Hello,

We supply robotics lessons to schools and want our own two-wheel educational robot car, 3,000 a year. Pupils from about ten years up build it with hand screwdrivers, program it, and take it apart for the next class, perhaps twenty times in its life.

The schools already own BBC micro:bit V1 cards, so the car must take one without tools: 51.6 mm wide, 42 mm high, 1.6 mm thick, with an 80-way edge connector at 1.27 mm pitch. Its lights and buttons must stay in view and in reach, and a tablet must reach it by its own Bluetooth radio.

The car runs indoors on flat floors, tables and printed mats up to 1 mm thick. It follows lines of 18 mm black tape, and it measures the distance to obstacles from 50 mm to 2 m, straight ahead and at least 80 degrees to either side without turning its body. We want at least 0.5 m/s flat out. It needs a face that children take to.

It must run for 2 hours on a rechargeable battery that a teacher can swap in seconds, and recharge within 5 hours from a micro-USB lead. A battery put in backwards must do no harm. One switch must stop the drives.

Ready to run, it must weigh under 600 g and stay within 180 x 150 x 150 mm (length, width, height), whatever it is doing, because it lives in a storage tray. Somebody will lean a hand on its body; allow 30 N.

We are a kit maker doing light sheet work and circuit board assembly. The budget covers two small production tools and no more, and we have no bench for gluing or welding. Parts and labour should come to about 25 dollars, without the micro:bit and the battery.

Regards

# The design

**What the classroom asks of it**

The allowance is 600 g, and I estimate the car at 514 g, or 5.0 N. To reach 0.5 m/s in half a second takes 0.51 N. Allowing 5 % of the weight for rolling drag adds 0.25 N. The structural case is the 30 N hand, taken on one side edge of the driver board. Repeated rebuilding means screws, plugs and push fits.

**Decisions**

1. **A folded metal box as the body.** A moulded body would be the largest tool in the product and would take money that the wheels need. Two flat decks on pillars need no tool, but then the motors need brackets. A folded box gives each motor a wall to bolt to, with its holes cut in the same pass as the outline. I use 2 mm aluminium 5052-H32. An M3 thread at 0.5 mm pitch gets four turns in it, against three in 1.5 mm. With its floor the box is 95 x 136 x 37.5 mm. The corners stay open, so nothing is welded.

2. **Geared motors and 65 mm wheels.** The bought right-angle gearmotor (48:1) turns at 170 rpm unloaded at 5 V. The tyre stretches over its rim and ends up about 33 mm in radius, so the free speed is π x 66 x 170 / 60 = 587 mm/s. Rolling drag takes about 6 %, which leaves 0.55 m/s. A 55 mm wheel would give about 0.47 m/s, and a 120:1 gearbox about 0.23 m/s; both miss. Each wheel needs (0.51 + 0.25) x 33 / 2 = 13 N mm, and the motor gives 25 running and 70 stalled.

3. **The wheel close to the wall.** The motor's acetal shaft carries the wheel directly. With the hand at the board's edge, one tyre takes 30 x (59 + 42) / 118 + 2.5 = 28 N. Its middle is 12.7 mm outside the shaft's collar. The flatted section, 5.4 x 3.7 mm, has a modulus of 10.4 mm³, so the stress is 28 x 12.7 / 10.4 = 34 MPa before the notch at the collar, against about 60 for acetal. The hub therefore runs only 0.8 mm off the box.

4. **Two ball casters, both slightly short.** I estimate the centre of mass 24 mm ahead of the axle and 45 mm up. With a front caster only, stalled motors push with 2 x 70 / 33 = 4.2 N. That tips the car back with 4.2 x 45 = 190 N mm against 5.0 x 24 = 120, so a hard start would rear it up. A second caster goes behind. With no springs, two casters at floor level could lift the tyres, so each clears the floor by 1.5 mm when the car is level. A 1 mm mat under the rear caster alone uses 0.68 mm of that, and wheels that drop into a gap between two mats use 1 mm. With only 1 mm of clearance the casters would carry the car there and the tyres would lose their grip. The front caster bears about 29 % of the weight and the tyres 3.6 N.

5. **Five line sensors at 14 mm pitch.** An 18 mm tape always covers at least one of them, and the row still sees it 28 + 9 = 37 mm off centre. Three sensors would lose it at 23 mm. They look through windows in the floor, about 11.6 mm above the ground.

6. **One ranger on a turning head.** Three fixed rangers would cover only three directions and need three sets of wiring. One ultrasonic module on a micro servo covers 90 degrees each way. The head weighs 18 g at about 25 mm from its axis; reaching 500 degrees a second in 0.05 s takes 0.002 N m, and the servo gives 0.05 running. The servo hangs in a 2.5 mm acrylic plate on 13 mm pillars. At 90 degrees the face passes 4 mm in front of the cell holder.

7. **The face.** A cat's head in blue acrylic, about 55 mm each way, pushes over the ranger's two round cans. A laser can't hold a push fit, so each eye hole has a spring tongue that presses the can with 2 N. It comes from the same sheet as the servo plate.

8. **One 18650 cell and a 5 V supply.** Four AA cells hold about the same energy but weigh about 108 g against 45, and cover about 58 x 50 mm of the top against 78 x 21. Fed straight from 3.7 V the motors would turn at about 126 rpm and the car would miss its speed, so a converter makes 5 V. The worst load is 1.4 A for the motors, 0.65 for the servo and 0.55 for the logic: 2.6 A of the converter's 3. A reverse guard must stay off if the cell lies the wrong way, even with the charger live. The slide switch cuts the drives' only supply. It sits beside the micro-USB socket at the driver board's rear edge, where a finger and a lead can reach.

9. **The micro:bit upright.** Lying flat it would take 52 x 42 mm of the board. Upright, its socket takes 55 x 7, the lights and buttons face the driver behind, and the radio stands above the metal.

10. **Leads under the board.** Pillars 10 mm high leave 4.5 mm under the 5.5 mm side-entry sockets. Line, motor and servo leads come up through a 22 x 36 mm slot edged with rubber. The head cable is 200 mm long and stands in a loop behind the ranger.

11. **Cross-recess screws and no nuts.** Nuts would need small spanners, and cap screws a 2.5 mm hex key. Tapped plates of 2 mm aluminium do the nuts' work: one takes both screws of a motor, and one sits under each servo screw, 0.3 mm from the servo's case, which stops it turning. The line board's screws run into tapped holes in the floor.

**Making**

- Shell: laser-cut, six bends, then M3 holes drilled and tapped in a jig; anodised.
- Base plate: laser-cut, countersunk from below, two holes tapped M3; anodised.
- Threaded plates for motors and servo: laser-cut from the shell's sheet, tapped; anodised.
- Cat face and servo plate: laser-cut acrylic.
- Wheel rims: ABS from a two-part mould. Tyres: natural rubber, pressed. These are the two tools. Nothing is glued.
- Driver, line and adapter boards: FR4, assembled in house.
- Bought: gearmotors, servo with horn, casters, ranger, cell and holder, line sensors, connectors, slide switch, brass pillars, spacers, slot edging and screws.

**Assembly**

1. Edge the cable slot and screw eight pillars into the top.
2. Bolt in both gearmotors with M3x30 screws and their threaded plates.
3. Fit casters and line board to the base plate.
4. Screw the servo into its plate, and the plate to its pillars.
5. Feed the line, motor and servo leads up through the top and close the box with four screws.
6. Plug these leads and the head cable into the driver board and screw it down.
7. Screw the adapter board to the horn, centre the servo, and fit the horn; its screw goes in through the board.
8. Plug the head cable into the adapter board, push the face onto the ranger, and plug the ranger in.
9. Stretch on the tyres and press on the wheels.
10. Fit cell and micro:bit; calibrate.

A motor comes out after its wheel, the driver board and the base plate. The cell and the micro:bit need no tools.

**Check against the brief**

- Size: met. 149 x 133 x 130 mm, and about 155 long while the head turns.
- Mass: met by estimate, 514 g.
- Speed: not yet shown. The calculated 0.55 m/s is only a tenth over the 0.5 asked, and leaves out the motor driver's voltage drop and the scatter between stock motors. Both have to be worked in, and the speed measured.
- Run time: rests on an assumed draw. 2.6 Ah x 3.7 V / 3 W = 3.2 h, but the logic alone, fully lit, takes 0.55 x 5 = 2.75 W. The mean draw must be measured over a lesson.
- Charging: time met by calculation from a 1.5 A USB supply. 2.6 Ah at 0.8 A with a slower finish is about 4 h. A 0.5 A computer port would take over 2.6 / 0.5 = 5.2 h, so I must ask what the schools will charge from. The micro-USB socket sits at the driver board's rear edge.
- Ranging: met by the module's rating, 20 mm to 4 m, and 90 degrees each way.
- Line following: spacing met; sensor height to be tested.
- 1 mm mats: shown at nominal sizes only. 1.5 - 0.68 = 0.8 mm is left at a mat's edge, and 1.5 - 1 = 0.5 mm where the wheels drop into a gap between two mats; the tolerances of tyres, bends and casters have still to be taken off that; to be tested.
- 30 N hand: shaft open, since the 34 MPa leaves out the notch at the collar's square shoulder, where the stress has still to be worked out; shaft, wheel hub, gearbox, casters and the driver board under the cell holder to be tested.
- Reversed cell: missed so far. The guard's parts have still to be chosen, so that a live charger can't turn it on, then placed and tested.
- Stop switch: provided for in the circuit and placed on the driver board; to be tested.
- micro:bit: fit met, a 51.8 mm slot for the 51.6 mm card with 2 x 40 contacts at 1.27 mm; view and reach met; Bluetooth range to be tested.
- Battery swap: met. The cell snaps out of an open holder without tools.
- A face that children take to: to be tested in a class.
- Hand screwdrivers: missed in part. Every screw has a cross recess, but the eight pillars also need a small spanner. They must become press-in ones, whose fit and price have still to be worked out.
- Twenty rebuilds: to be tested. The weak spots include the four turns of thread in aluminium, the motor screws, which have no lock nuts against shaking loose, and the crushed ribs that hold the wheels on their shafts.
- Cost: not costed. Parts and labour must be priced against the 25 dollars before release. The folded body, two small moulds, stock gearmotors and shared acrylic sheet serve it.

Trade-offs I accept: with casters at both ends and no springs, the tyres lift at the foot of a ramp steeper than about 6 %. The motors have no encoders, so distances and straight runs are only approximate. Nothing is sealed against dust or spills.

The model below doesn't yet have the press-in pillars, the reverse guard or the driver board's other circuits, among them the converter, charger and motor driver. The pillars alter the shell, so I won't release it until they are drawn, nor the driver board until the guard and these circuits are placed.

design.py (build123d, millimetres) builds the pieces and their assembly, and ends with product, the parts list, where each made piece names the folder of its shop programs. Part 1 of 2:

FILE: design.py
"""A two-wheel teaching robot for the micro:bit. It drives toward -y, so its left side is +x."""
import math

from build123d import *


# Wheels and casters
WHEEL_D, WHEEL_W, TRACK, AXLE_Y = 65, 15, 118, 22
AXLE_Z = WHEEL_D / 2
RIM_D, RIM_WALL, RIM_LIP = 53.5, 2, 2.5
BEAD_W, BEAD_H = 5, 0.3  # bites into the stretched tyre
DISH_R, DISH_DEPTH, CROWN_R, CROWN_DEPTH, DIMPLE = 19.5, 4.5, 7.5, 2.6, (3, 0.3)
SPOKE_HOLES, SPOKE_HOLE_D, SPOKE_CIRCLE, SPOKE_DEPTH, RIB = 8, 8, 30, 8.5, 1.2
HUB_D, HUB_OUT, HUB_PLAY = 8.4, 3.2, 0.05
CRUSH_RIB, CRUSH_PITCH, CRUSH = 0.6, 2, 0.1  # two on each flat of the socket, crushed by the shaft
DRAFT = 1
TYRE_STRETCH, TYRE_CROWN = 1.2, 1.3
TREAD_BLOCKS, TREAD_DEPTH, TREAD_RIB, TREAD_GROOVE, TREAD_GAP, TREAD_POCKET = 28, 0.8, 4, 0.6, 1.3, 3.2
CASTER_Y, CASTER_H, CASTER_D, CUP_H, BALL_D = 60, 15, 15.4, 12, 12
CASTER_EAR_X, CASTER_EAR_D, CASTER_EAR_H = 8, 5, 7
ROLLER_D, ROLLER_LEAN = 3, 48
CASTER_LIFT = 1  # keeps the load on the tyres; drawn unstretched, they add 0.5 to it once fitted

# Box
SHEET, BEND_R = 2, 2
BOX_W, BOX_L, SHELL_H = 95, 136, 35.5
LIP = 13  # the end walls fold in, and are tapped M3 for the base's screws
BASE_Z = CASTER_H + CASTER_LIFT
SHELL_Z = BASE_Z + SHEET
DECK_Z = SHELL_Z + SHELL_H
OUTER_R = BEND_R + SHEET
M3, M3_TAP, M3_CLEAR, M3_SINK, M2_CLEAR = 3, 2.5, 3.4, 6.3, 2.4
SUNK_HEAD, SUNK_RIM = 5.5, 0.4  # ISO 7046 M3
SPARE_D = 3
SMILE_Z, SMILE_R, SMILE_W, SMILE_ARC = 21, 13, 1.6, 148
SMILE_EYE_X, SMILE_EYE_D, NOSE_D, NOSE_DROP = 9, 5, 8, 4
BROW_R, BROW_W, BROW_ARC = 6.2, 1.5, 80
REAR_GRID, REAR_GRID_Z = (8, 16), 17
SIDE_HOLE = (-42.5, 13)
FRONT_SPARES = [(x, y) for y in (-52, -41) for x in (-30, 30)]
REAR_SPARES = [(x, 60.5) for x in (-14.5, 14.5)]
BASE_SCREWS = [(x, y) for y in (-60.5, 60.5) for x in (-24, 24)]
CASTER_SCREWS = [(x, y) for y in (-CASTER_Y, CASTER_Y) for x in (-CASTER_EAR_X, CASTER_EAR_X)]
CASTER_HEAD_ROOM = 5.5  # notches in the lips clear the casters' screws
CABLE_SLOT, CABLE_SLOT_Y = (22, 36, 6), 21  # under the driver board
EDGING_WALL, EDGING_GRIP = 0.8, 1.5
SERVO_WINDOW, LEAD_NOTCH = (13, 23.6), (5, 3.6)  # the servo hangs clear of the deck, and its lead passes

# TT gearmotor, from its shaft's axis and its mounting face
GEARBOX_W, GEARBOX_T, GEARBOX_NOSE, GEARBOX_END, NECK_END, NECK_T = 22.4, 18.8, 11.2, 25.8, 37.5, 17
CAN_D, CAN_T, CAN_END = 20, 15, 51
SHAFT_D, SHAFT_FLATS, SHAFT_OUT = 5.4, 3.7, 9
MOTOR_HOLE_X, MOTOR_HOLE_PITCH, PIP_X, PIP_D, HOOK_X = 20.5, 17.5, 11.2, 4, 31
HOOK_SLOT, SHAFT_HOLE, PIP_HOLE = (8.5, 5.2), 8, 4.4
TAG_X, TAG_PITCH = 49, 10
WALL_X = BOX_W / 2 - SHEET

# Pillars: stock M3 male-female standoffs
PILLAR_AF, STUD_L, PILLAR_THREAD, CHAMFER = 4.7, 6, 6, 0.3
BOARD_PILLAR, SERVO_PILLAR = 10, 13

# Driver board, cell and controller
PCB = 1.6
BOARD_W, BOARD_FRONT, BOARD_REAR, BOARD_R, BOARD_HOLE = 84, -27.5, 64.5, 3, 3.2
BOARD_SCREWS = [(side * x, y) for x, y in ((32, -23.5), (25.5, 60.5)) for side in (-1, 1)]
BOARD_Z = DECK_Z + BOARD_PILLAR
BOARD_TOP = BOARD_Z + PCB
HOLDER_Y, HOLDER_L, HOLDER_W, HOLDER_H, HOLDER_WALL = -9.5, 77.7, 21, 22, 1.2
HOLDER_STEPS = [(12.3, 7.7), (14.6, 11.5), (23.7, 11.5), (27.7, 15.5), (35, 15.5), (37.3, 18)]
HOLDER_PINS, HOLDER_PIN_HOLE, HOLDER_CATCH = 72.9, 1.6, 0.4
CELL_D, CELL_L, CELL_Z = 18.4, 65, 12.5
CONTACT_T, CONTACT_W, CONTACT_RIB, CONTACT_PRESS = 0.4, 5, 15, 0.5  # each leaf, backed by a rib, presses its pole with 11 N
EDGE_Y, EDGE_L, EDGE_W, EDGE_H, EDGE_DEPTH, EDGE_PITCH, EDGE_WAYS = 48.5, 55, 7, 10.5, 5.5, 1.27, 40
BIT_W, BIT_H, BIT_RING = 51.6, 42, 5.8  # micro:bit V1
BIT_RINGS = [(x, 7.8) for x in (-21.6, -11.4, 0, 11.4, 21.6)]
BIT_CHIPS, BIT_CRYSTAL = [(-15.5, 30), (14.5, 27.5)], (-23.8, 31.8)
BIT_PASSIVES = [(x, y) for x, y0 in ((-14.5, 21), (-6, 27), (2, 31.5), (20.5, 27)) for y in (y0, y0 + 1.5, y0 + 3)]

# JST PH plugs and sockets, and 2.54 headers
PH_PITCH, PH_SOCKET_D, PH_SOCKET_H, PH_PLUG_T, PH_PLUG_L, PH_PLUG_OUT, PH_HOLE = 2, 6, 5.5, 4.5, 6.8, 2, 0.75
PLUG_GRIP = 0.04  # what every socket's contacts and ribs give
PIN_PITCH, PIN, PIN_HOLE = 2.54, 0.64, 1
SOCKET_X = 38.5
LINE_SOCKET_Y, HEAD_SOCKET_Y, MOTOR_SOCKET_Y = 12, 5, (30, 41)
SERVO_HEADER, SERVO_PLUG_L = (-22.5, 40), 14
USB_X, SWITCH_X, SWITCH, SWITCH_LEVER = -12, 12, (12, 6, 5.5), (3, 3.5, 2.5)  # at the driver board's rear edge

# Line sensor board, from the middle sensor
LINE_Y, SENSORS, SENSOR_PITCH = -27, 5, 14
SENSOR, SENSOR_PINS, SENSOR_HOLE, WINDOW_PLAY = (5, 6.5, 6.5), (2.54, 2.54), 0.8, 0.6
LINE_BAR, LINE_TAB, LINE_FILLET = (70, 12), (24, 15), 5
LINE_MOUTH, LINE_SPACER = 13.5, 0.5
LINE_SCREWS = [(side * 1.5 * SENSOR_PITCH, 0) for side in (-1, 1)]
SENSOR_X = [(k - SENSORS // 2) * SENSOR_PITCH for k in range(SENSORS)]
LINE_Z = SHELL_Z + LINE_SPACER

# SG90 servo and its plate
ACRYLIC = 2.5
SERVO_Y, SERVO_L, SERVO_W, SERVO_LUGS, SERVO_HOLES, SERVO_OFFSET = -46.5, 22.6, 12, 32, 28, 5.5
LUG_Z, LUG_T, SERVO_BODY, SERVO_CAP, SERVO_H, SPLINE_D = 15.4, 2.5, 22.4, 26.8, 30, 4.8
SERVO_LEAD_Z, SERVO_COVER, SEAM = 4.5, 4, 0.2
PLATE, PLATE_R, PLATE_WINDOW, PLATE_SCREWS = (32, 34), 3, (12.5, 23), (25.5, 19)
PLATE_NOTCH, M2_HOLE = (4.4, 1.5), 2.2  # the lead goes through beside the case, folded flat
MOTOR_CLAMP, SERVO_CLAMP = (7, 24), (10, 4.8)  # threaded plates; the servo's case, 0.3 away, stops its two from turning
PLATE_Z = DECK_Z + SERVO_PILLAR
PLATE_TOP = PLATE_Z + ACRYLIC
SERVO_Z = PLATE_TOP - LUG_Z
PAN_Y = SERVO_Y - SERVO_OFFSET
SERVO_PILLARS = [(i * PLATE_SCREWS[0] / 2, SERVO_Y + k * PLATE_SCREWS[1] / 2) for k in (-1, 1) for i in (-1, 1)]

# Head, from the pan axis
HORN_L, HORN_HUB, HORN_H, HORN_T, HORN_SOCKET, HORN_WEB, HORN_SCREW_X = 32, 7, 4.2, 1.5, 2.6, 0.8, 8
HORN_Z = SERVO_Z + SERVO_H - HORN_SOCKET
ADAPTER, ADAPTER_Y, ADAPTER_R, ADAPTER_HOLE, ADAPTER_SCREW_HOLE = (32, 29), -2, 4, 5, 1.9
ADAPTER_Z = HORN_Z + HORN_H
ADAPTER_TOP = ADAPTER_Z + PCB
HEAD_SOCKET_AT, RANGER_SOCKET_AT, RANGER_SOCKET_H = 8, -11, 8.5
RANGER, RANGER_BACK, RANGER_PIN_Z = (45, 20), 4, -8.5  # HC-SR04
EYE_PITCH, EYE_D, EYE_L, EYE_MESH, EYE_WALL = 26, 16, 12, 13, 0.4
MESH_HOLE, MESH_PITCH = 0.7, 1.1
CRYSTAL, CRYSTAL_Z, CRYSTAL_RIM = (10, 3.8, 3.5), 7.9, (11.4, 4.6)
RANGER_RESISTORS = [*[(x, 6.2 - 1.6 * k) for x in (-7.5, 8) for k in range(9)], (-16.5, 8), (-12.8, 8), (-9.2, 8), (-17.5, 5), (-20.5, 5),
                    (-19, -5.5), (-15.5, -8.5), (-12, -8.5), (-8.5, -8.5), (18, 6.5), (18, -6.3)]
RANGER_JOINTS = [*[(x, y) for x in (-13, 13) for y in (-5, 5)], (-2.4, 7.5), (2.4, 7.5)]
EYE_Z = ADAPTER_TOP + RANGER_SOCKET_H + 0.4 - RANGER_PIN_Z
RANGER_Y = PAN_Y + RANGER_SOCKET_AT - RANGER_BACK - PCB
FACE_GAP = 1  # the face stops on the crystal's rim and the ends of the header's pins
HEAD_LOOP = 7.6

# Cat face, from the middle between the eyes
EAR_TIP = 0.6
EAR, CROWN, CROWN_FILLET, TEMPLE, CHEEK, JAW, JOWL, CHIN = (15, 26.6), (7.5, 13.8), 5, (24.4, 10.5), (27.6, -7), (23.5, -17.8), (26.6, -12.6), -28.6
WHISKERS, WHISKER_W, WHISKER_SLOPE = [(17.8, -12.8), (16.4, -18.5)], 2.4, 20
CAT_NOSE, CAT_NOSE_Z, CAT_STEM = (5.8, 3), -11.9, 2.2
EYE_PLAY = 0.4  # takes up the scatter of the soldered cans' pitch
# A laser holds no push fit, so a slit under each eye frees a spring tongue, whose nib presses the can against two rests with 2 N
TONGUE_T, TONGUE_ROOT, TONGUE_TIP, SLIT, NIB_D, NIB_GRIP, RESTS = 2, 205, 280, 0.5, 2, 0.15, (45, 135)
MOUTH_TIP, MOUTH_TOP, MOUTH_BOTTOM = (8.7, -17.2), (4, -18.3), (4.4, -20)

UP = (Align.CENTER, Align.CENTER, Align.MIN)
DOWN = (Align.CENTER, Align.CENTER, Align.MAX)


def lean(height):
    """What a drafted face gains over this height."""
    return height * math.tan(math.radians(DRAFT))


def row(count, pitch):
    return [(k - (count - 1) / 2) * pitch for k in range(count)]


def arc_slot(centre, radius, middle, spread, width):
    with BuildLine(mode=Mode.PRIVATE) as path:
        CenterArc(centre, radius, middle - spread / 2, spread)
    with BuildSketch(mode=Mode.PRIVATE) as slot:
        SlotArc(path.edges()[0], width)
    return slot.sketch


def smiley():
    """Cut through the front wall; the second coordinate is the height above the lips' underside."""
    with BuildSketch(mode=Mode.PRIVATE) as cuts:
        with Locations((0, SMILE_Z - NOSE_DROP)):
            Circle(NOSE_D / 2)
        add(arc_slot((0, SMILE_Z), SMILE_R, -90, SMILE_ARC, SMILE_W))
        for x in (-SMILE_EYE_X, SMILE_EYE_X):
            with Locations((x, SMILE_Z)):
                Circle(SMILE_EYE_D / 2)
            add(arc_slot((x, SMILE_Z), BROW_R, 90, BROW_ARC, BROW_W))
    return cuts.sketch


def rear_holes():
    with BuildSketch(mode=Mode.PRIVATE) as cuts:
        with Locations((0, REAR_GRID_Z)), GridLocations(*REAR_GRID, 3, 2):
            Circle(SPARE_D / 2)
    return cuts.sketch


def side_holes():
    """The TT gearmotor's mounting pattern (shaft, pip, two screws, strap hook) and one spare hole."""
    with BuildSketch(mode=Mode.PRIVATE) as cuts:
        with Locations((AXLE_Y, AXLE_Z - SHELL_Z)):
            Circle(SHAFT_HOLE / 2)
            with Locations((-PIP_X, 0)):
                Circle(PIP_HOLE / 2)
            with Locations(*[(-MOTOR_HOLE_X, z) for z in row(2, MOTOR_HOLE_PITCH)]):
                Circle(M3_CLEAR / 2)
            with Locations((-HOOK_X, 0)):
                SlotOverall(*HOOK_SLOT)
        with Locations(SIDE_HOLE):
            Circle(SPARE_D / 2)
    return cuts.sketch


def deck_holes():
    with BuildSketch(mode=Mode.PRIVATE) as cuts:
        with Locations(*FRONT_SPARES):
            Circle(SPARE_D / 2)
        with Locations((0, CABLE_SLOT_Y)):
            RectangleRounded(*CABLE_SLOT)
        with Locations((0, SERVO_Y)):
            RectangleRounded(*SERVO_WINDOW, 1)
            with Locations((0, -SERVO_WINDOW[1] / 2)):
                RectangleRounded(LEAD_NOTCH[0], 2 * LEAD_NOTCH[1], 0.8)
    return cuts.sketch


def lip_notches():
    """The second coordinate runs from the lip's edge toward its wall."""
    with BuildSketch(mode=Mode.PRIVATE) as cuts:
        with GridLocations(2 * CASTER_EAR_X, 0, 2, 1):
            SlotCenterToCenter(2 * (CASTER_Y - BOX_L / 2 + LIP), CASTER_HEAD_ROOM, rotation=90)
    return cuts.sketch


def make_shell():
    with BuildPart() as shell:
        with BuildSketch(Plane.XZ):  # deck and side walls
            RectangleRounded(BOX_W, 2 * SHELL_H, OUTER_R)
            RectangleRounded(BOX_W - 2 * SHEET, 2 * (SHELL_H - SHEET), BEND_R, mode=Mode.SUBTRACT)
            Rectangle(BOX_W, SHELL_H, align=(Align.CENTER, Align.MAX), mode=Mode.SUBTRACT)
        extrude(amount=BOX_L / 2 - OUTER_R, both=True)
        with BuildSketch(Plane.YZ):  # end walls and their lips
            with Locations((0, SHELL_H / 2)):
                RectangleRounded(BOX_L, SHELL_H, OUTER_R)
                RectangleRounded(BOX_L - 2 * SHEET, SHELL_H - 2 * SHEET, BEND_R, mode=Mode.SUBTRACT)
            Rectangle(BOX_L - 2 * LIP, 2 * SHEET, mode=Mode.SUBTRACT)
        extrude(amount=BOX_W / 2 - OUTER_R, both=True)
        extrude(Plane.XZ.offset(BOX_L / 2) * smiley(), SHEET, dir=(0, 1, 0), mode=Mode.SUBTRACT)
        extrude(Plane.XZ.offset(-BOX_L / 2) * rear_holes(), SHEET, dir=(0, -1, 0), mode=Mode.SUBTRACT)
        extrude(Plane.YZ * side_holes(), BOX_W / 2, both=True, mode=Mode.SUBTRACT)
        extrude(Plane.XY.offset(SHELL_H) * deck_holes(), SHEET, dir=(0, 0, -1), mode=Mode.SUBTRACT)
        for y in row(2, BOX_L - 2 * LIP):
            extrude(Pos(0, y) * lip_notches(), SHEET, dir=(0, 0, 1), mode=Mode.SUBTRACT)
        with Locations(*[(x, y, SHELL_H) for x, y in BOARD_SCREWS + SERVO_PILLARS]):
            Hole(M3 / 2, SHEET)  # tapped for the pillars' studs
        with Locations(*[(x, y, SHELL_H) for x, y in REAR_SPARES]):
            Hole(SPARE_D / 2, SHEET)
        with Locations(*[(x, y, SHEET) for x, y in BASE_SCREWS]):
            Hole(M3 / 2, SHEET)
    return shell.part


def base_outline():
    with BuildSketch(mode=Mode.PRIVATE) as plate:
        RectangleRounded(BOX_W, BOX_L, 2)
        with Locations(*[(x, LINE_Y) for x in SENSOR_X]):
            RectangleRounded(SENSOR[0] + WINDOW_PLAY, SENSOR[1] + WINDOW_PLAY, 0.4, mode=Mode.SUBTRACT)
        with Locations(*CASTER_SCREWS):
            Circle(M2_CLEAR / 2, mode=Mode.SUBTRACT)
    return plate.sketch


def make_base_plate():
    with BuildPart() as base:
        extrude(base_outline(), SHEET)
        with Locations(*[Location((x, y, 0), (180, 0, 0)) for x, y in BASE_SCREWS]):
            CounterSinkHole(M3_CLEAR / 2, M3_SINK / 2, SHEET, 90)
        with Locations(*[(x, y + LINE_Y, SHEET) for x, y in LINE_SCREWS]):
            Hole(M3 / 2, SHEET)  # tapped for the line board's screws
    return base.part


def make_servo_plate():
    with BuildPart() as plate:
        with BuildSketch():
            RectangleRounded(*PLATE, PLATE_R)
            Rectangle(*PLATE_WINDOW, mode=Mode.SUBTRACT)  # SG90 window
            with GridLocations(*PLATE_SCREWS, 2, 2):
                Circle(BOARD_HOLE / 2, mode=Mode.SUBTRACT)
            with GridLocations(0, SERVO_HOLES, 1, 2):
                Circle(M2_HOLE / 2, mode=Mode.SUBTRACT)
            with Locations((0, -PLATE_WINDOW[1] / 2)):  # the lead's notch, open into the front screw's hole
                RectangleRounded(PLATE_NOTCH[0], 2 * PLATE_NOTCH[1], 0.5, mode=Mode.SUBTRACT)
                Rectangle(M2_HOLE, SERVO_HOLES - PLATE_WINDOW[1], mode=Mode.SUBTRACT)
        extrude(amount=ACRYLIC)
    return plate.part


def make_clamp(size, d, holes):
    """Threaded plate that does the work of nuts; it bears at z = 0."""
    with BuildPart() as plate:
        with BuildSketch():
            RectangleRounded(*size, 1)
            with Locations(*[(0, y) for y in holes]):
                Circle(d / 2, mode=Mode.SUBTRACT)
        extrude(amount=-SHEET)
    return plate.part


def make_cat_face():
    with BuildPart() as face:
        with BuildSketch() as half:
            with BuildLine():
                Polyline((0, CHIN), (0, CROWN[1]), CROWN, EAR)
                ThreePointArc(EAR, TEMPLE, CHEEK)
                ThreePointArc(CHEEK, JOWL, JAW)
                TangentArc((0, CHIN), JAW, tangent=(1, 0))
            make_face()
            fillet(half.vertices().sort_by_distance(CROWN)[0], CROWN_FILLET)
            fillet(half.vertices().sort_by_distance(EAR)[0], EAR_TIP)
            with Locations(*[Location(start, WHISKER_SLOPE) for start in WHISKERS]), Locations((10, 0)):
                SlotCenterToCenter(20, WHISKER_W, mode=Mode.SUBTRACT)
            slit_r = (EYE_D + EYE_PLAY + SLIT) / 2 + TONGUE_T
            with Locations((EYE_PITCH / 2, 0)):
                Circle((EYE_D + EYE_PLAY) / 2, mode=Mode.SUBTRACT)  # takes the HC-SR04's can
                add(arc_slot((0, 0), slit_r, (TONGUE_ROOT + TONGUE_TIP) / 2, TONGUE_TIP - TONGUE_ROOT, SLIT), mode=Mode.SUBTRACT)
                Rectangle(slit_r, SLIT, rotation=TONGUE_TIP, align=(Align.MIN, Align.CENTER), mode=Mode.SUBTRACT)
                nib_r = (EYE_D + NIB_D) / 2
                with Locations((0, NIB_GRIP - nib_r), *[Rot(0, 0, angle) * Pos(nib_r, 0) for angle in RESTS]):
                    Circle(NIB_D / 2)
            with BuildLine():
                stem = (CAT_STEM / 2, MOUTH_TOP[1] + 0.3)
                lower = (0, MOUTH_BOTTOM[1] + 0.8)
                Polyline(lower, (0, CAT_NOSE_Z), (CAT_STEM / 2, CAT_NOSE_Z), stem)
                ThreePointArc(stem, MOUTH_TOP, MOUTH_TIP)
                ThreePointArc(MOUTH_TIP, MOUTH_BOTTOM, lower)
            make_face(mode=Mode.SUBTRACT)
            mirror(about=Plane.YZ)
            with Locations((0, CAT_NOSE_Z)):
                SlotOverall(*CAT_NOSE, mode=Mode.SUBTRACT)
            with Locations((0, CRYSTAL_Z)):
                SlotOverall(CRYSTAL[0] + 0.4, CRYSTAL[1] + 0.4, mode=Mode.SUBTRACT)
        extrude(amount=ACRYLIC)
    return face.part


def make_wheel_rim():
    """Axis z, the dished face up."""
    r, top = RIM_D / 2, WHEEL_W / 2
    dish, crown, hub_end = top - DISH_DEPTH, top - CROWN_DEPTH, -top - HUB_OUT
    web, tube_end = dish - RIM_WALL, top - SPOKE_DEPTH
    shaft_end = WALL_X + SHAFT_OUT - TRACK / 2
    barrel_root, hub_root = (r - RIM_WALL - lean(top), web + 1.8), (HUB_D / 2 + lean(crown - hub_end), crown - RIM_WALL)
    with BuildPart() as rim:
        with BuildSketch(Plane.XZ) as section:
            with BuildLine():
                Polyline((r - RIM_LIP, top), (r - lean(top), top), (r, BEAD_W / 2))
                ThreePointArc((r, BEAD_W / 2), (r + BEAD_H, 0), (r, -BEAD_W / 2))
                Polyline((r, -BEAD_W / 2), (r - lean(top), -top),
                         (r - RIM_WALL, -top), barrel_root, (DISH_R, web), (CROWN_R, crown - RIM_WALL), hub_root,
                         (HUB_D / 2, hub_end), (0, hub_end), (0, crown), (CROWN_R, crown), (DISH_R, dish))
                RadiusArc((DISH_R, dish), (r - RIM_LIP, top), -5.5)
            make_face()
            for corner, radius in ((barrel_root, 0.6), (hub_root, 0.5), ((CROWN_R, crown), 30), ((DISH_R, dish), 3), ((r - RIM_LIP, top), 0.6)):
                fillet(section.vertices().sort_by_distance(corner)[0], radius)
        revolve(axis=Axis.Z)
        with Locations((0, 0, crown)):
            Cone(DIMPLE[0] / 2 - DIMPLE[1], DIMPLE[0] / 2, DIMPLE[1], align=DOWN, mode=Mode.SUBTRACT)
        for start, end, root in ((HUB_D / 2 - 0.5, SPOKE_CIRCLE / 2, crown - 1), (SPOKE_CIRCLE / 2, r - 0.5, dish - 0.2)):  # ribs from the hub to the tubes, and on to the barrel
            with BuildSketch(Plane.YZ.offset(start)):
                Trapezoid(RIB - 0.1, root - tube_end - 0.5, 90 + DRAFT, align=(Align.CENTER, Align.MIN))
            rib = extrude(amount=end - start, mode=Mode.PRIVATE)
            with PolarLocations(0, SPOKE_HOLES), Locations((0, 0, tube_end + 0.5)):
                add(rib)
        with Locations((0, 0, tube_end)), PolarLocations(SPOKE_CIRCLE / 2, SPOKE_HOLES):
            Cone(SPOKE_HOLE_D / 2 + RIB - 0.1, SPOKE_HOLE_D / 2 + RIB - 0.1 + lean(dish - tube_end), dish - tube_end - 0.1, align=UP)
            Cone(SPOKE_HOLE_D / 2 - lean(crown - tube_end), SPOKE_HOLE_D / 2, crown - tube_end, align=UP, mode=Mode.SUBTRACT)
        with BuildSketch(Plane.XY.offset(hub_end)):  # socket for the TT gearmotor's 5.4 x 3.7 shaft
            Circle((SHAFT_D + HUB_PLAY) / 2)
            Rectangle(2 * SHAFT_D, SHAFT_FLATS + HUB_PLAY, mode=Mode.INTERSECT)
        extrude(amount=shaft_end - hub_end, mode=Mode.SUBTRACT)
        chamfer(rim.faces().sort_by(Axis.Z)[0].inner_wires()[0].edges(), 0.5)
        with Locations((0, 0, hub_end + 1)), GridLocations(CRUSH_PITCH, SHAFT_FLATS + CRUSH_RIB - 2 * CRUSH, 2, 2):
            Cone(CRUSH_RIB / 6, CRUSH_RIB / 2, 1, align=UP)
            with Locations((0, 0, 1)):
                Cylinder(CRUSH_RIB / 2, shaft_end - hub_end - 2, align=UP)
        with Locations((0, 0, shaft_end)):
            Cone(1.6, 1.6 - lean(crown - shaft_end), crown - RIM_WALL - shaft_end, align=UP, mode=Mode.SUBTRACT)
    return rim.part


def make_tyre():
    r, bore, half = WHEEL_D / 2, (RIM_D - TYRE_STRETCH) / 2, WHEEL_W / 2
    slope = math.degrees(math.atan(TYRE_CROWN / (half - TREAD_RIB / 2)))
    with BuildPart() as tyre:
        with BuildSketch(Plane.XZ):
            with BuildLine():
                Polyline((r - TYRE_CROWN, half), (bore, half), (bore, -half), (r - TYRE_CROWN, -half))
                ThreePointArc((r - TYRE_CROWN, -half), (r, 0), (r - TYRE_CROWN, half))
            make_face()
            with Locations(*[(r, z) for z in row(2, TREAD_RIB)]):
                Rectangle(TREAD_DEPTH + 0.4, TREAD_GROOVE, mode=Mode.SUBTRACT)
        revolve(axis=Axis.Z)
        with BuildPart(mode=Mode.PRIVATE) as pitch:  # the gaps round one pair of tread blocks
            shoulder = Location((r - TREAD_DEPTH + 0.1, 0, TREAD_RIB / 2), (0, -slope, 0))
            outward = (Align.MIN, Align.CENTER, Align.MIN)
            with Locations(shoulder):
                Box(2, TREAD_GAP, half, align=outward)
                with Locations((0, 0, -1)):
                    Box(2, TREAD_GROOVE, 1, align=outward)
            with Locations(Rot(0, 0, 180 / TREAD_BLOCKS) * shoulder), Locations((0, 0, 2.4)):
                Box(2, TREAD_POCKET, half, align=outward)
            mirror(about=Plane.XY)
        with PolarLocations(0, TREAD_BLOCKS):
            add(pitch.part, mode=Mode.SUBTRACT)
    return tyre.part


def pin_grid(at, count, pitch, along="x"):
    return [(at[0] + s, at[1]) if along == "x" else (at[0], at[1] + s) for s in row(count, pitch)]


def driver_outline():
    with BuildSketch(mode=Mode.PRIVATE) as board:
        with Locations((0, (BOARD_FRONT + BOARD_REAR) / 2)):
            RectangleRounded(BOARD_W, BOARD_REAR - BOARD_FRONT, BOARD_R)
    return board.sketch


def make_driver_board():
    with BuildPart() as board:
        with BuildSketch():
            add(driver_outline())
            with Locations(*BOARD_SCREWS):
                Circle(BOARD_HOLE / 2, mode=Mode.SUBTRACT)
            with Locations(*pin_grid((0, HOLDER_Y), 2, HOLDER_PINS)):
                Circle(HOLDER_PIN_HOLE / 2, mode=Mode.SUBTRACT)
            with Locations(*pin_grid(SERVO_HEADER, 3, PIN_PITCH, "y")):
                Circle(PIN_HOLE / 2, mode=Mode.SUBTRACT)
        extrude(amount=PCB)
    return board.part


def line_outline():
    with BuildSketch(mode=Mode.PRIVATE) as board:
        SlotOverall(*LINE_BAR)
        Rectangle(*LINE_TAB, align=(Align.CENTER, Align.MIN))
        fillet([v for v in board.vertices() if abs(abs(v.X) - LINE_TAB[0] / 2) < 0.1 and v.Y < LINE_TAB[1] - 1], LINE_FILLET)
        fillet(board.vertices().group_by(Axis.Y)[-1], 1)
    return board.sketch


def make_line_board():
    with BuildPart() as board:
        with BuildSketch():
            add(line_outline())
            with Locations(*LINE_SCREWS):
                Circle(BOARD_HOLE / 2, mode=Mode.SUBTRACT)
            with Locations(*[(x, 0) for x in SENSOR_X]), GridLocations(*SENSOR_PINS, 2, 2):
                Circle(SENSOR_HOLE / 2, mode=Mode.SUBTRACT)
        extrude(amount=PCB)
    return board.part


def adapter_outline():
    with BuildSketch(mode=Mode.PRIVATE) as board:
        with Locations((0, ADAPTER_Y)):
            RectangleRounded(*ADAPTER, ADAPTER_R)
    return board.sketch


def make_adapter_board():
    with BuildPart() as board:
        with BuildSketch():
            add(adapter_outline())
            Circle(ADAPTER_HOLE / 2, mode=Mode.SUBTRACT)  # lets the horn's screw in
            with GridLocations(2 * HORN_SCREW_X, 0, 2, 1):
                Circle(ADAPTER_SCREW_HOLE / 2, mode=Mode.SUBTRACT)
            with Locations(*pin_grid((0, HEAD_SOCKET_AT), 4, PH_PITCH)):
                Circle(PH_HOLE / 2, mode=Mode.SUBTRACT)
            with Locations(*pin_grid((0, RANGER_SOCKET_AT), 4, PIN_PITCH)):
                Circle(PIN_HOLE / 2, mode=Mode.SUBTRACT)
        extrude(amount=PCB)
    return board.part


# Bought: TT gearmotor. The shaft lies along z, the mounting face at z = 0, the motor toward +x.
MOTOR_AXIS = Plane.YZ.shift_origin((0, 0, -GEARBOX_T / 2))


def make_gearbox():
    with BuildPart() as case:
        with BuildSketch() as side:
            with Locations((-GEARBOX_NOSE, 0)):
                Rectangle(GEARBOX_NOSE + GEARBOX_END, GEARBOX_W, align=(Align.MIN, Align.CENTER))
            fillet(side.vertices().group_by(Axis.X)[0], 5)
        extrude(amount=-GEARBOX_T)
        with BuildSketch(MOTOR_AXIS.offset(GEARBOX_END)):
            Circle(GEARBOX_W / 2)
            Rectangle(GEARBOX_W, NECK_T, mode=Mode.INTERSECT)
        extrude(amount=NECK_END - GEARBOX_END)
        with BuildSketch(MOTOR_AXIS.offset(GEARBOX_END + 1)):
            Circle(CAN_D / 2)
            Rectangle(CAN_D, CAN_T, mode=Mode.INTERSECT)
        extrude(amount=NECK_END, mode=Mode.SUBTRACT)
        with Locations((-GEARBOX_NOSE - 2.5, 0, -GEARBOX_T / 2)):  # mounting tab
            Box(5, 5, 2.8)
            Cylinder(1.4, 2.8, mode=Mode.SUBTRACT)
        with Locations((PIP_X, 0, 0)):
            Cylinder(PIP_D / 2, 1.8, align=UP)
        with Locations(*[(HOOK_X, 0, z - GEARBOX_T / 2) for z in row(2, NECK_T + 2)]):  # hooks for the strap
            Box(2.6, 4.4, 2)
        with Locations(*[(MOTOR_HOLE_X, y) for y in row(2, MOTOR_HOLE_PITCH)]):
            Hole(1.55)
        Hole(3.55)
        with Locations((0, 0, -GEARBOX_T / 2)):
            Cylinder(8, 3, mode=Mode.SUBTRACT)
    return case.part


def make_motor():
    with BuildPart() as motor:
        with BuildSketch(MOTOR_AXIS.offset(GEARBOX_END + 1)):
            Circle(CAN_D / 2)
            Rectangle(CAN_D, CAN_T, mode=Mode.INTERSECT)
        extrude(amount=CAN_END - GEARBOX_END - 1)
        with Locations(MOTOR_AXIS.offset(CAN_END)):
            Cylinder(5, 2, align=UP)
        with Locations(*[(TAG_X, y, -(GEARBOX_T + CAN_T) / 2) for y in row(2, TAG_PITCH)]):  # solder tags
            Box(0.4, 2, 2, align=DOWN)
    return motor.part


def make_motor_strap():
    inner = NECK_T
    with BuildPart() as strap:
        with BuildSketch(Plane.XZ.shift_origin((0, 0, -GEARBOX_T / 2))) as side:
            with Locations((CAN_END + 2.8, 0)):
                Rectangle(CAN_END + 2.8 - HOOK_X + 3.5, inner + 1.6, align=(Align.MAX, Align.CENTER))
            with Locations((CAN_END + 2, 0)):
                Rectangle(CAN_END, inner, align=(Align.MAX, Align.CENTER), mode=Mode.SUBTRACT)
            fillet(side.vertices().group_by(Axis.X)[-1], 1.2)
        extrude(amount=3.5, both=True)
        with Locations((HOOK_X, 0, -GEARBOX_T / 2)):
            Box(2.6, 4.6, 2 * inner, mode=Mode.SUBTRACT)
    return strap.part


def make_output_shaft():
    with BuildPart() as shaft:
        with Locations((0, 0, -GEARBOX_T / 2)):
            Cylinder(SHAFT_D / 2, GEARBOX_T + 2 * SHAFT_OUT)
            Box(SHAFT_D, SHAFT_FLATS, GEARBOX_T + 2 * SHAFT_OUT, mode=Mode.INTERSECT)
            Cylinder(3.5, GEARBOX_T + 1.6)
            Cylinder(7.8, 2.8)  # output gear's blank
    return shaft.part


# Bought: SG90 servo. The output stands on the z axis, the bottom at z = 0.
def make_servo_case():
    front = SERVO_OFFSET - SERVO_L / 2
    with BuildPart() as case:
        with BuildSketch():
            with Locations((0, SERVO_OFFSET)):
                RectangleRounded(SERVO_W, SERVO_L, 0.8)
        extrude(amount=SERVO_BODY)
        with BuildSketch(Plane.XY.offset(LUG_Z)):
            with Locations((0, SERVO_OFFSET)):
                Rectangle(SERVO_W - 0.2, SERVO_LUGS)
                with GridLocations(0, SERVO_HOLES, 1, 2):
                    Circle(1.1, mode=Mode.SUBTRACT)
                with GridLocations(0, SERVO_LUGS - 1, 1, 2):
                    Rectangle(1.1, 2, mode=Mode.SUBTRACT)
        extrude(amount=LUG_T)
        with BuildSketch(Plane.XY.offset(SERVO_BODY)):
            Circle(-front - 0.1)
            with Locations((0, 6)):
                Circle(2.8)
        extrude(amount=SERVO_CAP - SERVO_BODY)
        fillet(case.edges().group_by(Axis.Z)[-1], 0.5)
        with Locations((0, 0, SERVO_CAP)):
            Cylinder(SPLINE_D / 2 + 0.05, 2, align=DOWN, mode=Mode.SUBTRACT)
        with Locations((0, 0, SERVO_CAP - 2)):
            Cylinder(4.6, 3, align=DOWN, mode=Mode.SUBTRACT)
        with BuildSketch(Plane.XY.offset(SERVO_COVER), Plane.XY.offset(LUG_Z - 2 * SEAM)):  # seams of the bottom cover and the gear cap
            with Locations((0, SERVO_OFFSET)):
                Rectangle(SERVO_W + 1, SERVO_L + 1)
                RectangleRounded(SERVO_W - 2 * SEAM, SERVO_L - 2 * SEAM, 0.6, mode=Mode.SUBTRACT)
        extrude(amount=SEAM, mode=Mode.SUBTRACT)
    return case.part


def make_servo_output():
    with BuildPart() as output:
        with Locations((0, 0, SERVO_H)):
            Cylinder(SPLINE_D / 2, SERVO_H - SERVO_CAP + 2.1, align=DOWN)
            Hole(0.8, 5)
        with Locations((0, 0, SERVO_CAP - 2.05)):
            Cylinder(4.5, 2.9, align=DOWN)
    return output.part


def make_horn():
    with BuildPart() as horn:
        Cylinder(HORN_HUB / 2, HORN_H, align=UP)
        with BuildSketch(Plane.XY.offset(HORN_H)):
            tip = HORN_L / 2 - 2
            Polygon((-tip, -2), (0, -3), (tip, -2), (tip, 2), (0, 3), (-tip, 2), align=None)
            with GridLocations(2 * tip, 0, 2, 1):
                Circle(2)
            with Locations(*[(side * (HORN_SCREW_X + 2 * k), 0) for side in (-1, 1) for k in (-1, 0, 1, 2, 3)]):
                Circle(0.62, mode=Mode.SUBTRACT)
        extrude(amount=-HORN_T)
        Cylinder(SPLINE_D / 2, HORN_SOCKET, align=UP, mode=Mode.SUBTRACT)
        with Locations((0, 0, HORN_H)):
            CounterBoreHole(1.1, 2.3, HORN_H - HORN_SOCKET - HORN_WEB)
    return horn.part


# Bought: ball caster. The ball's centre is the origin.
ROLLERS = [Rot(0, 0, 45 + 90 * k) * Rot(0, ROLLER_LEAN, 0) * Pos(0, 0, (BALL_D + ROLLER_D) / 2) for k in range(4)]


def make_caster_cup():
    top = CASTER_H - BALL_D / 2
    with BuildPart() as cup:
        with Locations((0, 0, top)):
            Cylinder(CASTER_D / 2, CUP_H, align=DOWN)
        fillet(cup.edges().sort_by(Axis.Z)[0], 1)
        with BuildSketch(Plane.XY.offset(top)):
            SlotCenterToCenter(2 * CASTER_EAR_X, CASTER_EAR_D)
        extrude(amount=-CASTER_EAR_H)
        with Locations(*[(x, 0, top) for x in row(2, 2 * CASTER_EAR_X)]):
            Hole(0.85, 5.5)
        Sphere(BALL_D / 2 + 0.1, mode=Mode.SUBTRACT)
        with Locations(*[Location((r.position.X, r.position.Y, r.position.Z), 45 + 90 * k) for k, r in enumerate(ROLLERS)]), Locations((-ROLLER_D / 2, 0, ROLLER_D / 2)):
            Box(2 * ROLLER_D, ROLLER_D, ROLLER_D + 1, align=(Align.MIN, Align.CENTER, Align.MAX), mode=Mode.SUBTRACT)
    return cup.part


def ball(d):
    with BuildPart() as solid:
        Sphere(d / 2)
    return solid.part


# Bought: 18650 holder, along x, standing on z = 0.
def make_cell_holder():
    end = HOLDER_L / 2
    with BuildPart() as holder:
        with BuildSketch(Plane.XZ):
            half = [*HOLDER_STEPS, (HOLDER_STEPS[-1][0], HOLDER_H), (end, HOLDER_H), (end, 0)]
            Polygon(*[(-x, z) for x, z in half], *half[::-1], align=None)
        extrude(amount=HOLDER_W / 2, both=True)
        with BuildSketch(Plane.YZ):  # the cradle, whose shoulders curl over the cell
            with Locations((0, CELL_Z)):
                Circle(CELL_D / 2 + 0.05)
                Rectangle(CELL_D - 2 * HOLDER_CATCH, HOLDER_H, align=(Align.CENTER, Align.MIN))
        extrude(amount=CELL_L / 2, both=True, mode=Mode.SUBTRACT)
        with Locations(*[(x, 0, HOLDER_WALL) for x in row(2, end - HOLDER_WALL + CELL_L / 2)]):
            Box(end - HOLDER_WALL - CELL_L / 2, HOLDER_W - 2 * HOLDER_WALL, HOLDER_H, align=UP, mode=Mode.SUBTRACT)
        back = (HOLDER_PINS + CONTACT_T) / 2
        with Locations(*[(x, 0, HOLDER_WALL) for x in row(2, end + back)]):  # ribs behind the contacts
            Box(end - back, CONTACT_W, CONTACT_RIB, align=UP)
        with Locations(*[(x, y, 0) for x in (-end, end) for y in row(2, 14)]):  # flutes beside the end rib
            Box(0.8, 4.6, HOLDER_H, align=UP, mode=Mode.SUBTRACT)
        with Locations(*[(x, 0, HOLDER_WALL) for x in (-end, end)]):
            Box(1.2, 2.4, 9, align=UP, mode=Mode.SUBTRACT)
        with Locations(*[(x, 0, HOLDER_H - 4.5) for x in (-end, end)]):
            Cylinder(1.2, 2 * HOLDER_WALL, rotation=(0, 90, 0), mode=Mode.SUBTRACT)
        with Locations(*[(x, 0, 0) for x in row(2, HOLDER_PINS)]):
            Box(CONTACT_T, 1.3, 2 * HOLDER_WALL, mode=Mode.SUBTRACT)
    return holder.part


def make_cell_contact():
    """A leaf at +x, from the solder pin up the end wall and over to the cell's pole."""
    pin, nose = HOLDER_PINS / 2, CELL_L / 2 - CONTACT_PRESS + CONTACT_T / 2
    with BuildPart() as leaf:
        with BuildSketch(Plane.XZ):
            with BuildLine() as path:
                FilletPolyline((pin, HOLDER_WALL), (pin, CELL_Z + 6), (nose + 1.5, CELL_Z + 6), (nose, CELL_Z), (nose + 1.5, CELL_Z - 5), radius=1.1)
                offset(path.wire(), CONTACT_T / 2)
            make_face()
        extrude(amount=CONTACT_W / 2, both=True)
        with Locations((pin, 0, HOLDER_WALL + 0.5)):
            Box(CONTACT_T, 1.3, HOLDER_WALL + PCB + 2, align=DOWN)
        with Locations((pin, 0, HOLDER_WALL)):
            for y in row(2, CONTACT_W + 1.3):
                with Locations((0, y, 0)):
                    Box(1, CONTACT_W, 1, align=DOWN, mode=Mode.SUBTRACT)
    return leaf.part


def make_cell():
    with BuildPart() as cell:
        Cylinder(CELL_D / 2, CELL_L - 1.2, align=UP)
        chamfer(cell.edges().filter_by(GeomType.CIRCLE), 0.4)
        Cylinder(3.3, CELL_L, align=UP)
    return cell.part


# Bought: micro:bit and its socket. The card lies in x and y, its chip side up, its contact edge at y = 0.
def make_edge_socket():
    with BuildPart() as socket:
        Box(EDGE_L, EDGE_W, EDGE_H, align=UP)
        with Locations((0, 0, EDGE_H)):
            Box(BIT_W + 0.2, PCB - PLUG_GRIP, EDGE_DEPTH, align=DOWN, mode=Mode.SUBTRACT)
        chamfer(socket.faces().sort_by(Axis.Z)[-1].inner_wires()[0].edges(), 0.7)
        with Locations(*[(0, y, EDGE_H - 1.5) for y in row(2, EDGE_W)]):  # sunk between the top rim and the end posts
            Box(EDGE_L - 3, 0.6, EDGE_H - 2.5, align=DOWN, mode=Mode.SUBTRACT)
    return socket.part


def make_controller():
    with BuildPart() as card:
        with BuildSketch() as outline:
            Rectangle(BIT_W, BIT_H, align=(Align.CENTER, Align.MIN))
            fillet(outline.vertices().group_by(Axis.Y)[-1], 3)
            with Locations(*BIT_RINGS):
                Circle(BIT_RING / 2, mode=Mode.SUBTRACT)
        extrude(amount=PCB / 2, both=True)
        with Locations((-21, 15, PCB / 2), (-21, 19, PCB / 2)):  # compass and accelerometer
            Box(2, 2, 0.9, align=UP)
    return card.part


def make_controller_ring():
    with BuildPart() as ring:
        Cylinder(BIT_RING / 2, PCB)
        Hole(2)  # takes a 4 mm banana plug
    return ring.part


def chip_body(length, width, height):
    with BuildPart() as body:
        Box(length, width, height, align=UP)
    return body.part


def make_controller_usb():
    with BuildPart() as shell:
        with BuildSketch(Plane.XZ):
            with Locations((0, 1.3)):
                RectangleRounded(7.5, 2.6, 0.8)
        extrude(amount=5.5)
        with Locations((0, 0, 1.3)):
            Box(6.9, 8, 1.8, mode=Mode.SUBTRACT)
    return shell.part


def make_controller_button():
    with BuildPart() as button:
        Box(6.2, 6.2, 2.5, align=UP)
        Cylinder(1.7, 4, align=UP)
    return button.part


# Bought: HC-SR04 ranger. The board's front is z = 0 and looks up.
def make_ranger_board():
    with BuildPart() as board:
        with BuildSketch():
            Rectangle(*RANGER)
            with GridLocations(RANGER[0] - 3.6, RANGER[1] - 3.6, 2, 2):
                Circle(0.9, mode=Mode.SUBTRACT)
            with Locations(*pin_grid((0, RANGER_PIN_Z), 4, PIN_PITCH)):
                Circle(PIN_HOLE / 2, mode=Mode.SUBTRACT)
        extrude(amount=-PCB)
    return board.part


def make_ranger_can():
    with BuildPart() as can:
        Cylinder(EYE_D / 2, EYE_L, align=UP)
        fillet(can.edges().sort_by(Axis.Z)[-1], 0.6)
        with Locations((0, 0, EYE_L)):
            Cylinder(EYE_MESH / 2, 1, align=DOWN, mode=Mode.SUBTRACT)
        with Locations((0, 0, EYE_L - 1)):
            Cylinder(EYE_D / 2 - EYE_WALL, EYE_L - 2, align=DOWN, mode=Mode.SUBTRACT)
    return can.part


def make_ranger_mesh():
    with BuildPart() as mesh:
        with BuildSketch():
            Circle(EYE_MESH / 2)
            lines = row(round(EYE_MESH / MESH_PITCH), MESH_PITCH)
            with Locations(*[(x, y) for x in lines for y in lines if math.hypot(x, y) < EYE_MESH / 2 - MESH_HOLE]):
                Rectangle(MESH_HOLE, MESH_HOLE, mode=Mode.SUBTRACT)
        extrude(amount=0.5)
    return mesh.part


def make_ranger_crystal():
    with BuildPart() as can:
        with BuildSketch():
            SlotOverall(*CRYSTAL[:2])
        extrude(amount=CRYSTAL[2])
        fillet(can.edges().group_by(Axis.Z)[-1], 0.5)
        with BuildSketch():
            SlotOverall(*CRYSTAL_RIM)
        extrude(amount=FACE_GAP)
    return can.part


def make_ranger_solder():
    with BuildPart() as joint:
        Cone(1, 0.3, 1, align=UP)
    return joint.part


def make_ranger_chip():
    with BuildPart() as chip:
        Box(8.7, 3.9, 1.6, align=UP)
        with GridLocations(1.27, 0, 7, 1):
            Box(0.45, 6, 0.8, align=UP)
    return chip.part


def make_ranger_header():
    """Four bent pins on the board's back; z = 0 is that face."""
    with BuildPart() as header:
        Box(4 * PIN_PITCH, PIN_PITCH, PIN_PITCH, align=DOWN)
        with GridLocations(PIN_PITCH, 0, 4, 1):
            Box(PIN, PIN, RANGER_BACK + PIN / 2, align=DOWN)
            Box(PIN, PIN, PCB + FACE_GAP, align=UP)
            with Locations((0, 0, -RANGER_BACK)):
                Box(PIN, 6.4, PIN, align=(Align.CENTER, Align.MAX, Align.CENTER))
    return header.part


def make_ranger_socket():
    with BuildPart() as socket:
        Box(4 * PIN_PITCH, PIN_PITCH, RANGER_SOCKET_H, align=UP)
        with GridLocations(PIN_PITCH, 0, 4, 1):
            Box(0.6, 0.3, 3, align=DOWN)
            with Locations((0, 0, RANGER_SOCKET_H)):
                Box(PIN - PLUG_GRIP, PIN - PLUG_GRIP, 6, align=DOWN, mode=Mode.SUBTRACT)
    return socket.part


def make_line_sensor():
    """ITR20001: emitter and phototransistor look along +z."""
    with BuildPart() as sensor:
        Box(*SENSOR, align=UP)
        with Locations(*[(0, y, SENSOR[2]) for y in row(2, 3)]):
            Hole(1.2, 1)
        with Locations(*[(x, 0, SENSOR[2]) for x in row(2, SENSOR[0])]):  # flutes beside the wall between the two
            Box(0.6, 1.4, 3.5, align=DOWN, mode=Mode.SUBTRACT)
        with GridLocations(*SENSOR_PINS, 2, 2):
            Box(0.5, 0.5, PCB + 1, align=DOWN)
    return sensor.part


# Bought: connectors. A socket's mouth and a plug's way in lie at z = 0; the wires leave along +z.
def ph_width(ways):
    return (ways - 1) * PH_PITCH + 3.8


def ph_socket(ways, pins=False):
    """With pins it is the upright B-PH-K; without, the side-entry S-PH-SM4 with its solder tabs."""
    with BuildPart() as socket:
        Box(ph_width(ways) + (0.1 if pins else 2.1), PH_PLUG_T if pins else PH_SOCKET_H, PH_SOCKET_D, align=DOWN)
        Box(ph_width(ways) - 1, PH_PLUG_T - 1, PH_PLUG_L - PH_PLUG_OUT, align=DOWN, mode=Mode.SUBTRACT)
        with Locations((0, PH_SOCKET_H / 2, 0)):  # keyway
            Box(ph_width(ways) - 3.4, PH_SOCKET_H, 4, align=DOWN, mode=Mode.SUBTRACT)
        if pins:
            with Locations(*[(x, 0, -PH_SOCKET_D) for x in row(ways, PH_PITCH)]):
                Box(0.5, 0.5, PCB + 1.5, align=DOWN)
    return socket.part


def ph_plug(ways):
    with BuildPart() as plug:
        Box(ph_width(ways), PH_PLUG_T, PH_PLUG_OUT, align=UP)
        Box(ph_width(ways) - 1 + PLUG_GRIP, PH_PLUG_T - 1 + PLUG_GRIP, PH_PLUG_L - PH_PLUG_OUT, align=DOWN)
        with Locations((0, PH_PLUG_T / 4, 0)):  # key
            Box(ph_width(ways) - 3.6, PH_PLUG_T / 2, 3.8, align=DOWN)
    return plug.part


def make_slide_switch():
    """The lever stands out along +y from the body's face at y = 0."""
    with BuildPart() as switch:
        Box(*SWITCH, align=(Align.CENTER, Align.MAX, Align.MIN))
        with Locations((SWITCH_LEVER[0] / 2, 0, SWITCH[2] / 2)):
            Box(*SWITCH_LEVER, align=(Align.CENTER, Align.MIN, Align.CENTER))
    return switch.part


def make_servo_header():
    with BuildPart() as header:
        Box(3 * PIN_PITCH, PIN_PITCH, PIN_PITCH, align=DOWN)
        with GridLocations(PIN_PITCH, 0, 3, 1):
            with Locations((0, 0, -4)):
                Box(PIN, PIN, 10, align=UP)
                Box(PIN, PIN_PITCH / 2 + PCB + 1, PIN, align=(Align.CENTER, Align.MAX, Align.CENTER))
    return header.part


def make_servo_plug():
    with BuildPart() as plug:
        Box(3 * PIN_PITCH + 0.2, PIN_PITCH - 0.1, SERVO_PLUG_L, align=UP)
        with GridLocations(PIN_PITCH, 0, 3, 1):
            Box(PIN - PLUG_GRIP, PIN - PLUG_GRIP, 6.5, align=UP, mode=Mode.SUBTRACT)
    return plug.part


# Bought: fasteners. A screw points down from z = 0, where it bears or, if countersunk, lies flush.
def screw(d, length, head_d, head_h, kind):
    with BuildPart() as part:
        if kind == "sunk":
            with Locations((0, 0, -head_h)):
                Cone(d / 2, head_d / 2, (head_d - d) / 2, align=DOWN)
            Cylinder(head_d / 2, head_h, align=DOWN)
        else:
            Cylinder(head_d / 2, head_h, align=UP)
            fillet(part.edges().sort_by(Axis.Z)[-1], head_h / 2)
        Cylinder(d / 2, length, align=DOWN)
        chamfer(part.edges().sort_by(Axis.Z)[0], d / 10)
        with BuildSketch(Plane.XY.offset(0 if kind == "sunk" else head_h)):
            Rectangle(head_d / 2, d / 4.5)
            Rectangle(d / 4.5, head_d / 2)
        extrude(amount=-0.45 * d, mode=Mode.SUBTRACT)
    return part.part


def washer(thickness):
    with BuildPart() as disc:
        Cylinder(3.5, thickness, align=UP)
        Hole(1.6)
    return disc.part


def pillar(height):
    """Hexagon standoff with an M3 stud below and an M3 hole above."""
    with BuildPart() as post:
        with BuildSketch():
            RegularPolygon(PILLAR_AF / 2, 6, major_radius=False)
        extrude(amount=height)
        Cylinder(M3 / 2, STUD_L, align=DOWN)
        chamfer(post.edges().sort_by(Axis.Z)[0], CHAMFER)
        with Locations((0, 0, height)):
            Hole(M3 / 2, PILLAR_THREAD)
    return post.part

def make_slot_edging():
    """As it lies round the cable slot; z = 0 is the middle of the sheet."""
    with BuildPart() as strip:
        width, length, radius = CABLE_SLOT
        with BuildSketch():
            RectangleRounded(width + 2 * EDGING_GRIP, length + 2 * EDGING_GRIP, radius + EDGING_GRIP)
            RectangleRounded(width - 2 * EDGING_WALL, length - 2 * EDGING_WALL, radius - EDGING_WALL, mode=Mode.SUBTRACT)
        extrude(amount=SHEET / 2 + EDGING_WALL, both=True)
        with BuildSketch():
            Rectangle(BOX_W, BOX_L)
            RectangleRounded(*CABLE_SLOT, mode=Mode.SUBTRACT)
        extrude(amount=SHEET / 2, both=True, mode=Mode.SUBTRACT)
    return strip.part


def seat(origin, out, along):
    """A place whose z points `out` and whose x runs `along`."""
    return Plane(origin, x_dir=along, z_dir=out).location


def wire(d, finish, corners, on_head=0):
    """A lead through its corners, rounded to three diameters. The first on_head points ride on the head, where it stands in a loop."""
    corners = [Vector(c) for c in corners]
    points = [(corners[0], (corners[1] - corners[0]).normalized())]
    for k, (a, b, c) in enumerate(zip(corners, corners[1:], corners[2:])):
        u, v = (b - a).normalized(), (c - b).normalized()
        cut = (HEAD_LOOP if k < on_head else 3.05 * d) * math.tan(math.radians(u.get_angle(v)) / 2)
        points += [(p, way) for p, way in ((b - u * cut, u), (b + v * cut, v)) if (p - points[-1][0]).length > 0.5]
    points.append((corners[-1], points[-1][1]))
    return {"d": d, "finish": finish, "through": [["head" if k < on_head else "frame", [round(n, 2) for n in p], [round(n, 3) for n in way]] for k, (p, way) in enumerate(points)]}


if __name__ == "__main__":
    X, Y, Z = Vector(1, 0, 0), Vector(0, 1, 0), Vector(0, 0, 1)
    FLIP = Rot(180, 0, 0)
    socket_z = BOARD_Z - PH_SOCKET_H / 2
    motors = [seat((side * WALL_X, AXLE_Y, AXLE_Z), side * X, -Y) for side in (1, -1)]
    wheels = [seat((side * TRACK / 2, AXLE_Y, AXLE_Z), side * X, -Y) for side in (1, -1)]
    motor_holes = [m * Pos(MOTOR_HOLE_X, y, 0) for m in motors for y in row(2, MOTOR_HOLE_PITCH)]
    casters = [Pos(0, y, BASE_Z - CASTER_H + BALL_D / 2) for y in (-CASTER_Y, CASTER_Y)]
    servo = Pos(0, PAN_Y, SERVO_Z)
    lugs = [Pos(0, SERVO_Y + y, 0) for y in row(2, SERVO_HOLES)]
    holder = Pos(0, HOLDER_Y, BOARD_TOP)
    card = seat((0, EDGE_Y, BOARD_TOP + EDGE_H - EDGE_DEPTH), -Y, X)
    chip_side, led_side = card * Pos(0, 0, PCB / 2), card * Pos(0, 0, -PCB / 2) * Rot(0, 180, 0)
    ranger = seat((0, RANGER_Y, EYE_Z), -Y, X)
    ranger_back = ranger * Pos(0, 0, -PCB) * Rot(0, 180, 0)
    eyes = [ranger * Pos(x, 0, 0) for x in row(2, EYE_PITCH)]
    line_ends = [seat((0, LINE_Y + LINE_MOUTH, LINE_Z + PCB + PH_SOCKET_H / 2), Y, -X), seat((SOCKET_X, LINE_SOCKET_Y, socket_z), X, -Y)]
    head_ends = [seat((0, PAN_Y + HEAD_SOCKET_AT, ADAPTER_TOP + PH_SOCKET_D), Z, X), seat((-SOCKET_X, HEAD_SOCKET_Y, socket_z), -X, Y)]
    motor_ends = [seat((SOCKET_X, y, socket_z), X, -Y) for y in MOTOR_SOCKET_Y]
    servo_end = seat((SERVO_HEADER[0] - 4, SERVO_HEADER[1], BOARD_Z - PIN_PITCH / 2), -X, Y)

    gearbox, motor, strap, shaft, rim, tyre = make_gearbox(), make_motor(), make_motor_strap(), make_output_shaft(), make_wheel_rim(), make_tyre()
    cup, caster_ball, roller = make_caster_cup(), ball(BALL_D), ball(ROLLER_D)
    board_pillar, servo_pillar, sensor, contact, spacer = pillar(BOARD_PILLAR), pillar(SERVO_PILLAR), make_line_sensor(), make_cell_contact(), washer(LINE_SPACER)
    can, mesh, chip, resistor, solder = make_ranger_can(), make_ranger_mesh(), make_ranger_chip(), chip_body(2, 0.9, 0.6), make_ranger_solder()
    button, ring, led, processor, passive = make_controller_button(), make_controller_ring(), chip_body(0.8, 1.6, 0.6), chip_body(5.5, 5.5, 0.9), chip_body(1, 0.5, 0.4)
    socket_2, socket_7, plug_2, plug_4, plug_7 = ph_socket(2), ph_socket(7), ph_plug(2), ph_plug(4), ph_plug(7)
    pan_screw, sunk_screw, motor_screw = screw(3, 6, 5.6, 2.4, "pan"), screw(3, 8, SUNK_HEAD, SUNK_RIM, "sunk"), screw(3, 30, 5.6, 2.4, "pan")
    servo_screw, tapping_screw, adapter_screw = screw(2, 8, 4, 1.6, "pan"), screw(2, 5, 3.8, 1.6, "pan"), screw(1.7, 4, 3.2, 1.4, "pan")
    caster_screw = screw(2.2, 6.5, 4.2, 1.8, "pan")
    motor_clamp, servo_clamp = make_clamp(MOTOR_CLAMP, M3, row(2, MOTOR_HOLE_PITCH)), make_clamp(SERVO_CLAMP, 2, [0])

    assembly = Compound(children=[
        Pos(0, 0, SHELL_Z) * make_shell(),  # Shell-1
        Pos(0, CABLE_SLOT_Y, DECK_Z - SHEET / 2) * make_slot_edging(),  # Slot edging-1
        Pos(0, 0, BASE_Z) * make_base_plate(),  # Base plate-1
        *[Pos(x, y, BASE_Z) * FLIP * sunk_screw for x, y in BASE_SCREWS],  # Base screw
        *[m * gearbox for m in motors],  # Gearbox
        *[m * motor for m in motors],  # Motor
        *[m * strap for m in motors],  # Motor strap
        *[m * shaft for m in motors],  # Output shaft
        *[h * Pos(0, 0, SHEET) * motor_screw for h in motor_holes],  # Motor screw
        *[m * Pos(MOTOR_HOLE_X, 0, -GEARBOX_T) * motor_clamp for m in motors],  # Motor clamp
        *[w * rim for w in wheels],  # Wheel rim
        *[w * tyre for w in wheels],  # Tyre
        *[c * cup for c in casters],  # Caster cup
        *[c * caster_ball for c in casters],  # Caster ball
        *[c * r * roller for c in casters for r in ROLLERS],  # Caster roller
        *[Pos(x, y, SHELL_Z) * caster_screw for x, y in CASTER_SCREWS],  # Caster screw
        Pos(0, LINE_Y, LINE_Z) * make_line_board(),  # Line board-1
        *[Pos(x, LINE_Y, LINE_Z) * FLIP * sensor for x in SENSOR_X],  # Line sensor
        *[Pos(x, y + LINE_Y, SHELL_Z) * spacer for x, y in LINE_SCREWS],  # Spacer
        *[Pos(x, y + LINE_Y, LINE_Z + PCB) * pan_screw for x, y in LINE_SCREWS],  # Pan screw
        *[e * socket_7 for e in line_ends],  # Line socket
        *[e * plug_7 for e in line_ends],  # Line plug
        *[Pos(x, y, DECK_Z) * board_pillar for x, y in BOARD_SCREWS],  # Board pillar
        Pos(0, 0, BOARD_Z) * make_driver_board(),  # Driver board-1
        *[Pos(x, y, BOARD_TOP) * pan_screw for x, y in BOARD_SCREWS],  # Pan screw
        *[e * socket_2 for e in motor_ends],  # Motor socket
        *[e * plug_2 for e in motor_ends],  # Motor plug
        head_ends[1] * ph_socket(4),  # Head socket-1
        servo_end * make_servo_header(),  # Servo header-1
        servo_end * make_servo_plug(),  # Servo plug-1
        Pos(USB_X, BOARD_REAR + 0.7, BOARD_TOP) * make_controller_usb(),  # Charging socket-1
        Pos(SWITCH_X, BOARD_REAR, BOARD_TOP) * make_slide_switch(),  # Slide switch-1
        holder * make_cell_holder(),  # Cell holder-1
        *[holder * Rot(0, 0, turn) * contact for turn in (0, 180)],  # Cell contact
        holder * seat((CELL_L / 2, 0, CELL_Z), -X, Y) * make_cell(),  # Cell-1
        Pos(0, EDGE_Y, BOARD_TOP) * make_edge_socket(),  # Edge socket-1
        card * make_controller(),  # Controller-1
        *[card * Pos(x, y) * ring for x, y in BIT_RINGS],  # Controller ring
        *[chip_side * Pos(x, y) * processor for x, y in BIT_CHIPS],  # Controller chip
        *[chip_side * Pos(x, y) * passive for x, y in BIT_PASSIVES],  # Controller resistor
        chip_side * Pos(*BIT_CRYSTAL) * chip_body(2.5, 3.2, 0.7),  # Controller crystal-1
        chip_side * Pos(0, BIT_H + 0.7, 0) * make_controller_usb(),  # Controller USB socket-1
        chip_side * seat((19, BIT_H, PH_SOCKET_H / 2), Y, -X) * socket_2,  # Controller battery socket-1
        *[p * button for p in (chip_side * Pos(9.5, 38, 0), led_side * Pos(-20.5, 21, 0), led_side * Pos(20.5, 21, 0))],  # Controller button
        *[led_side * Pos(x, 21 + y, 0) * led for x in row(5, 4) for y in row(5, 4)],  # Controller LED
        *[Pos(x, y, DECK_Z) * servo_pillar for x, y in SERVO_PILLARS],  # Servo pillar
        Pos(0, SERVO_Y, PLATE_Z) * make_servo_plate(),  # Servo plate-1
        *[Pos(x, y, PLATE_TOP) * pan_screw for x, y in SERVO_PILLARS],  # Pan screw
        servo * make_servo_case(),  # Servo case-1
        servo * make_servo_output(),  # Servo output-1
        *[lug * Pos(0, 0, PLATE_TOP + LUG_T) * servo_screw for lug in lugs],  # Servo screw
        *[lug * Pos(0, 0, PLATE_Z) * servo_clamp for lug in lugs],  # Servo clamp
        Pos(0, PAN_Y, HORN_Z) * make_horn(),  # Horn-1
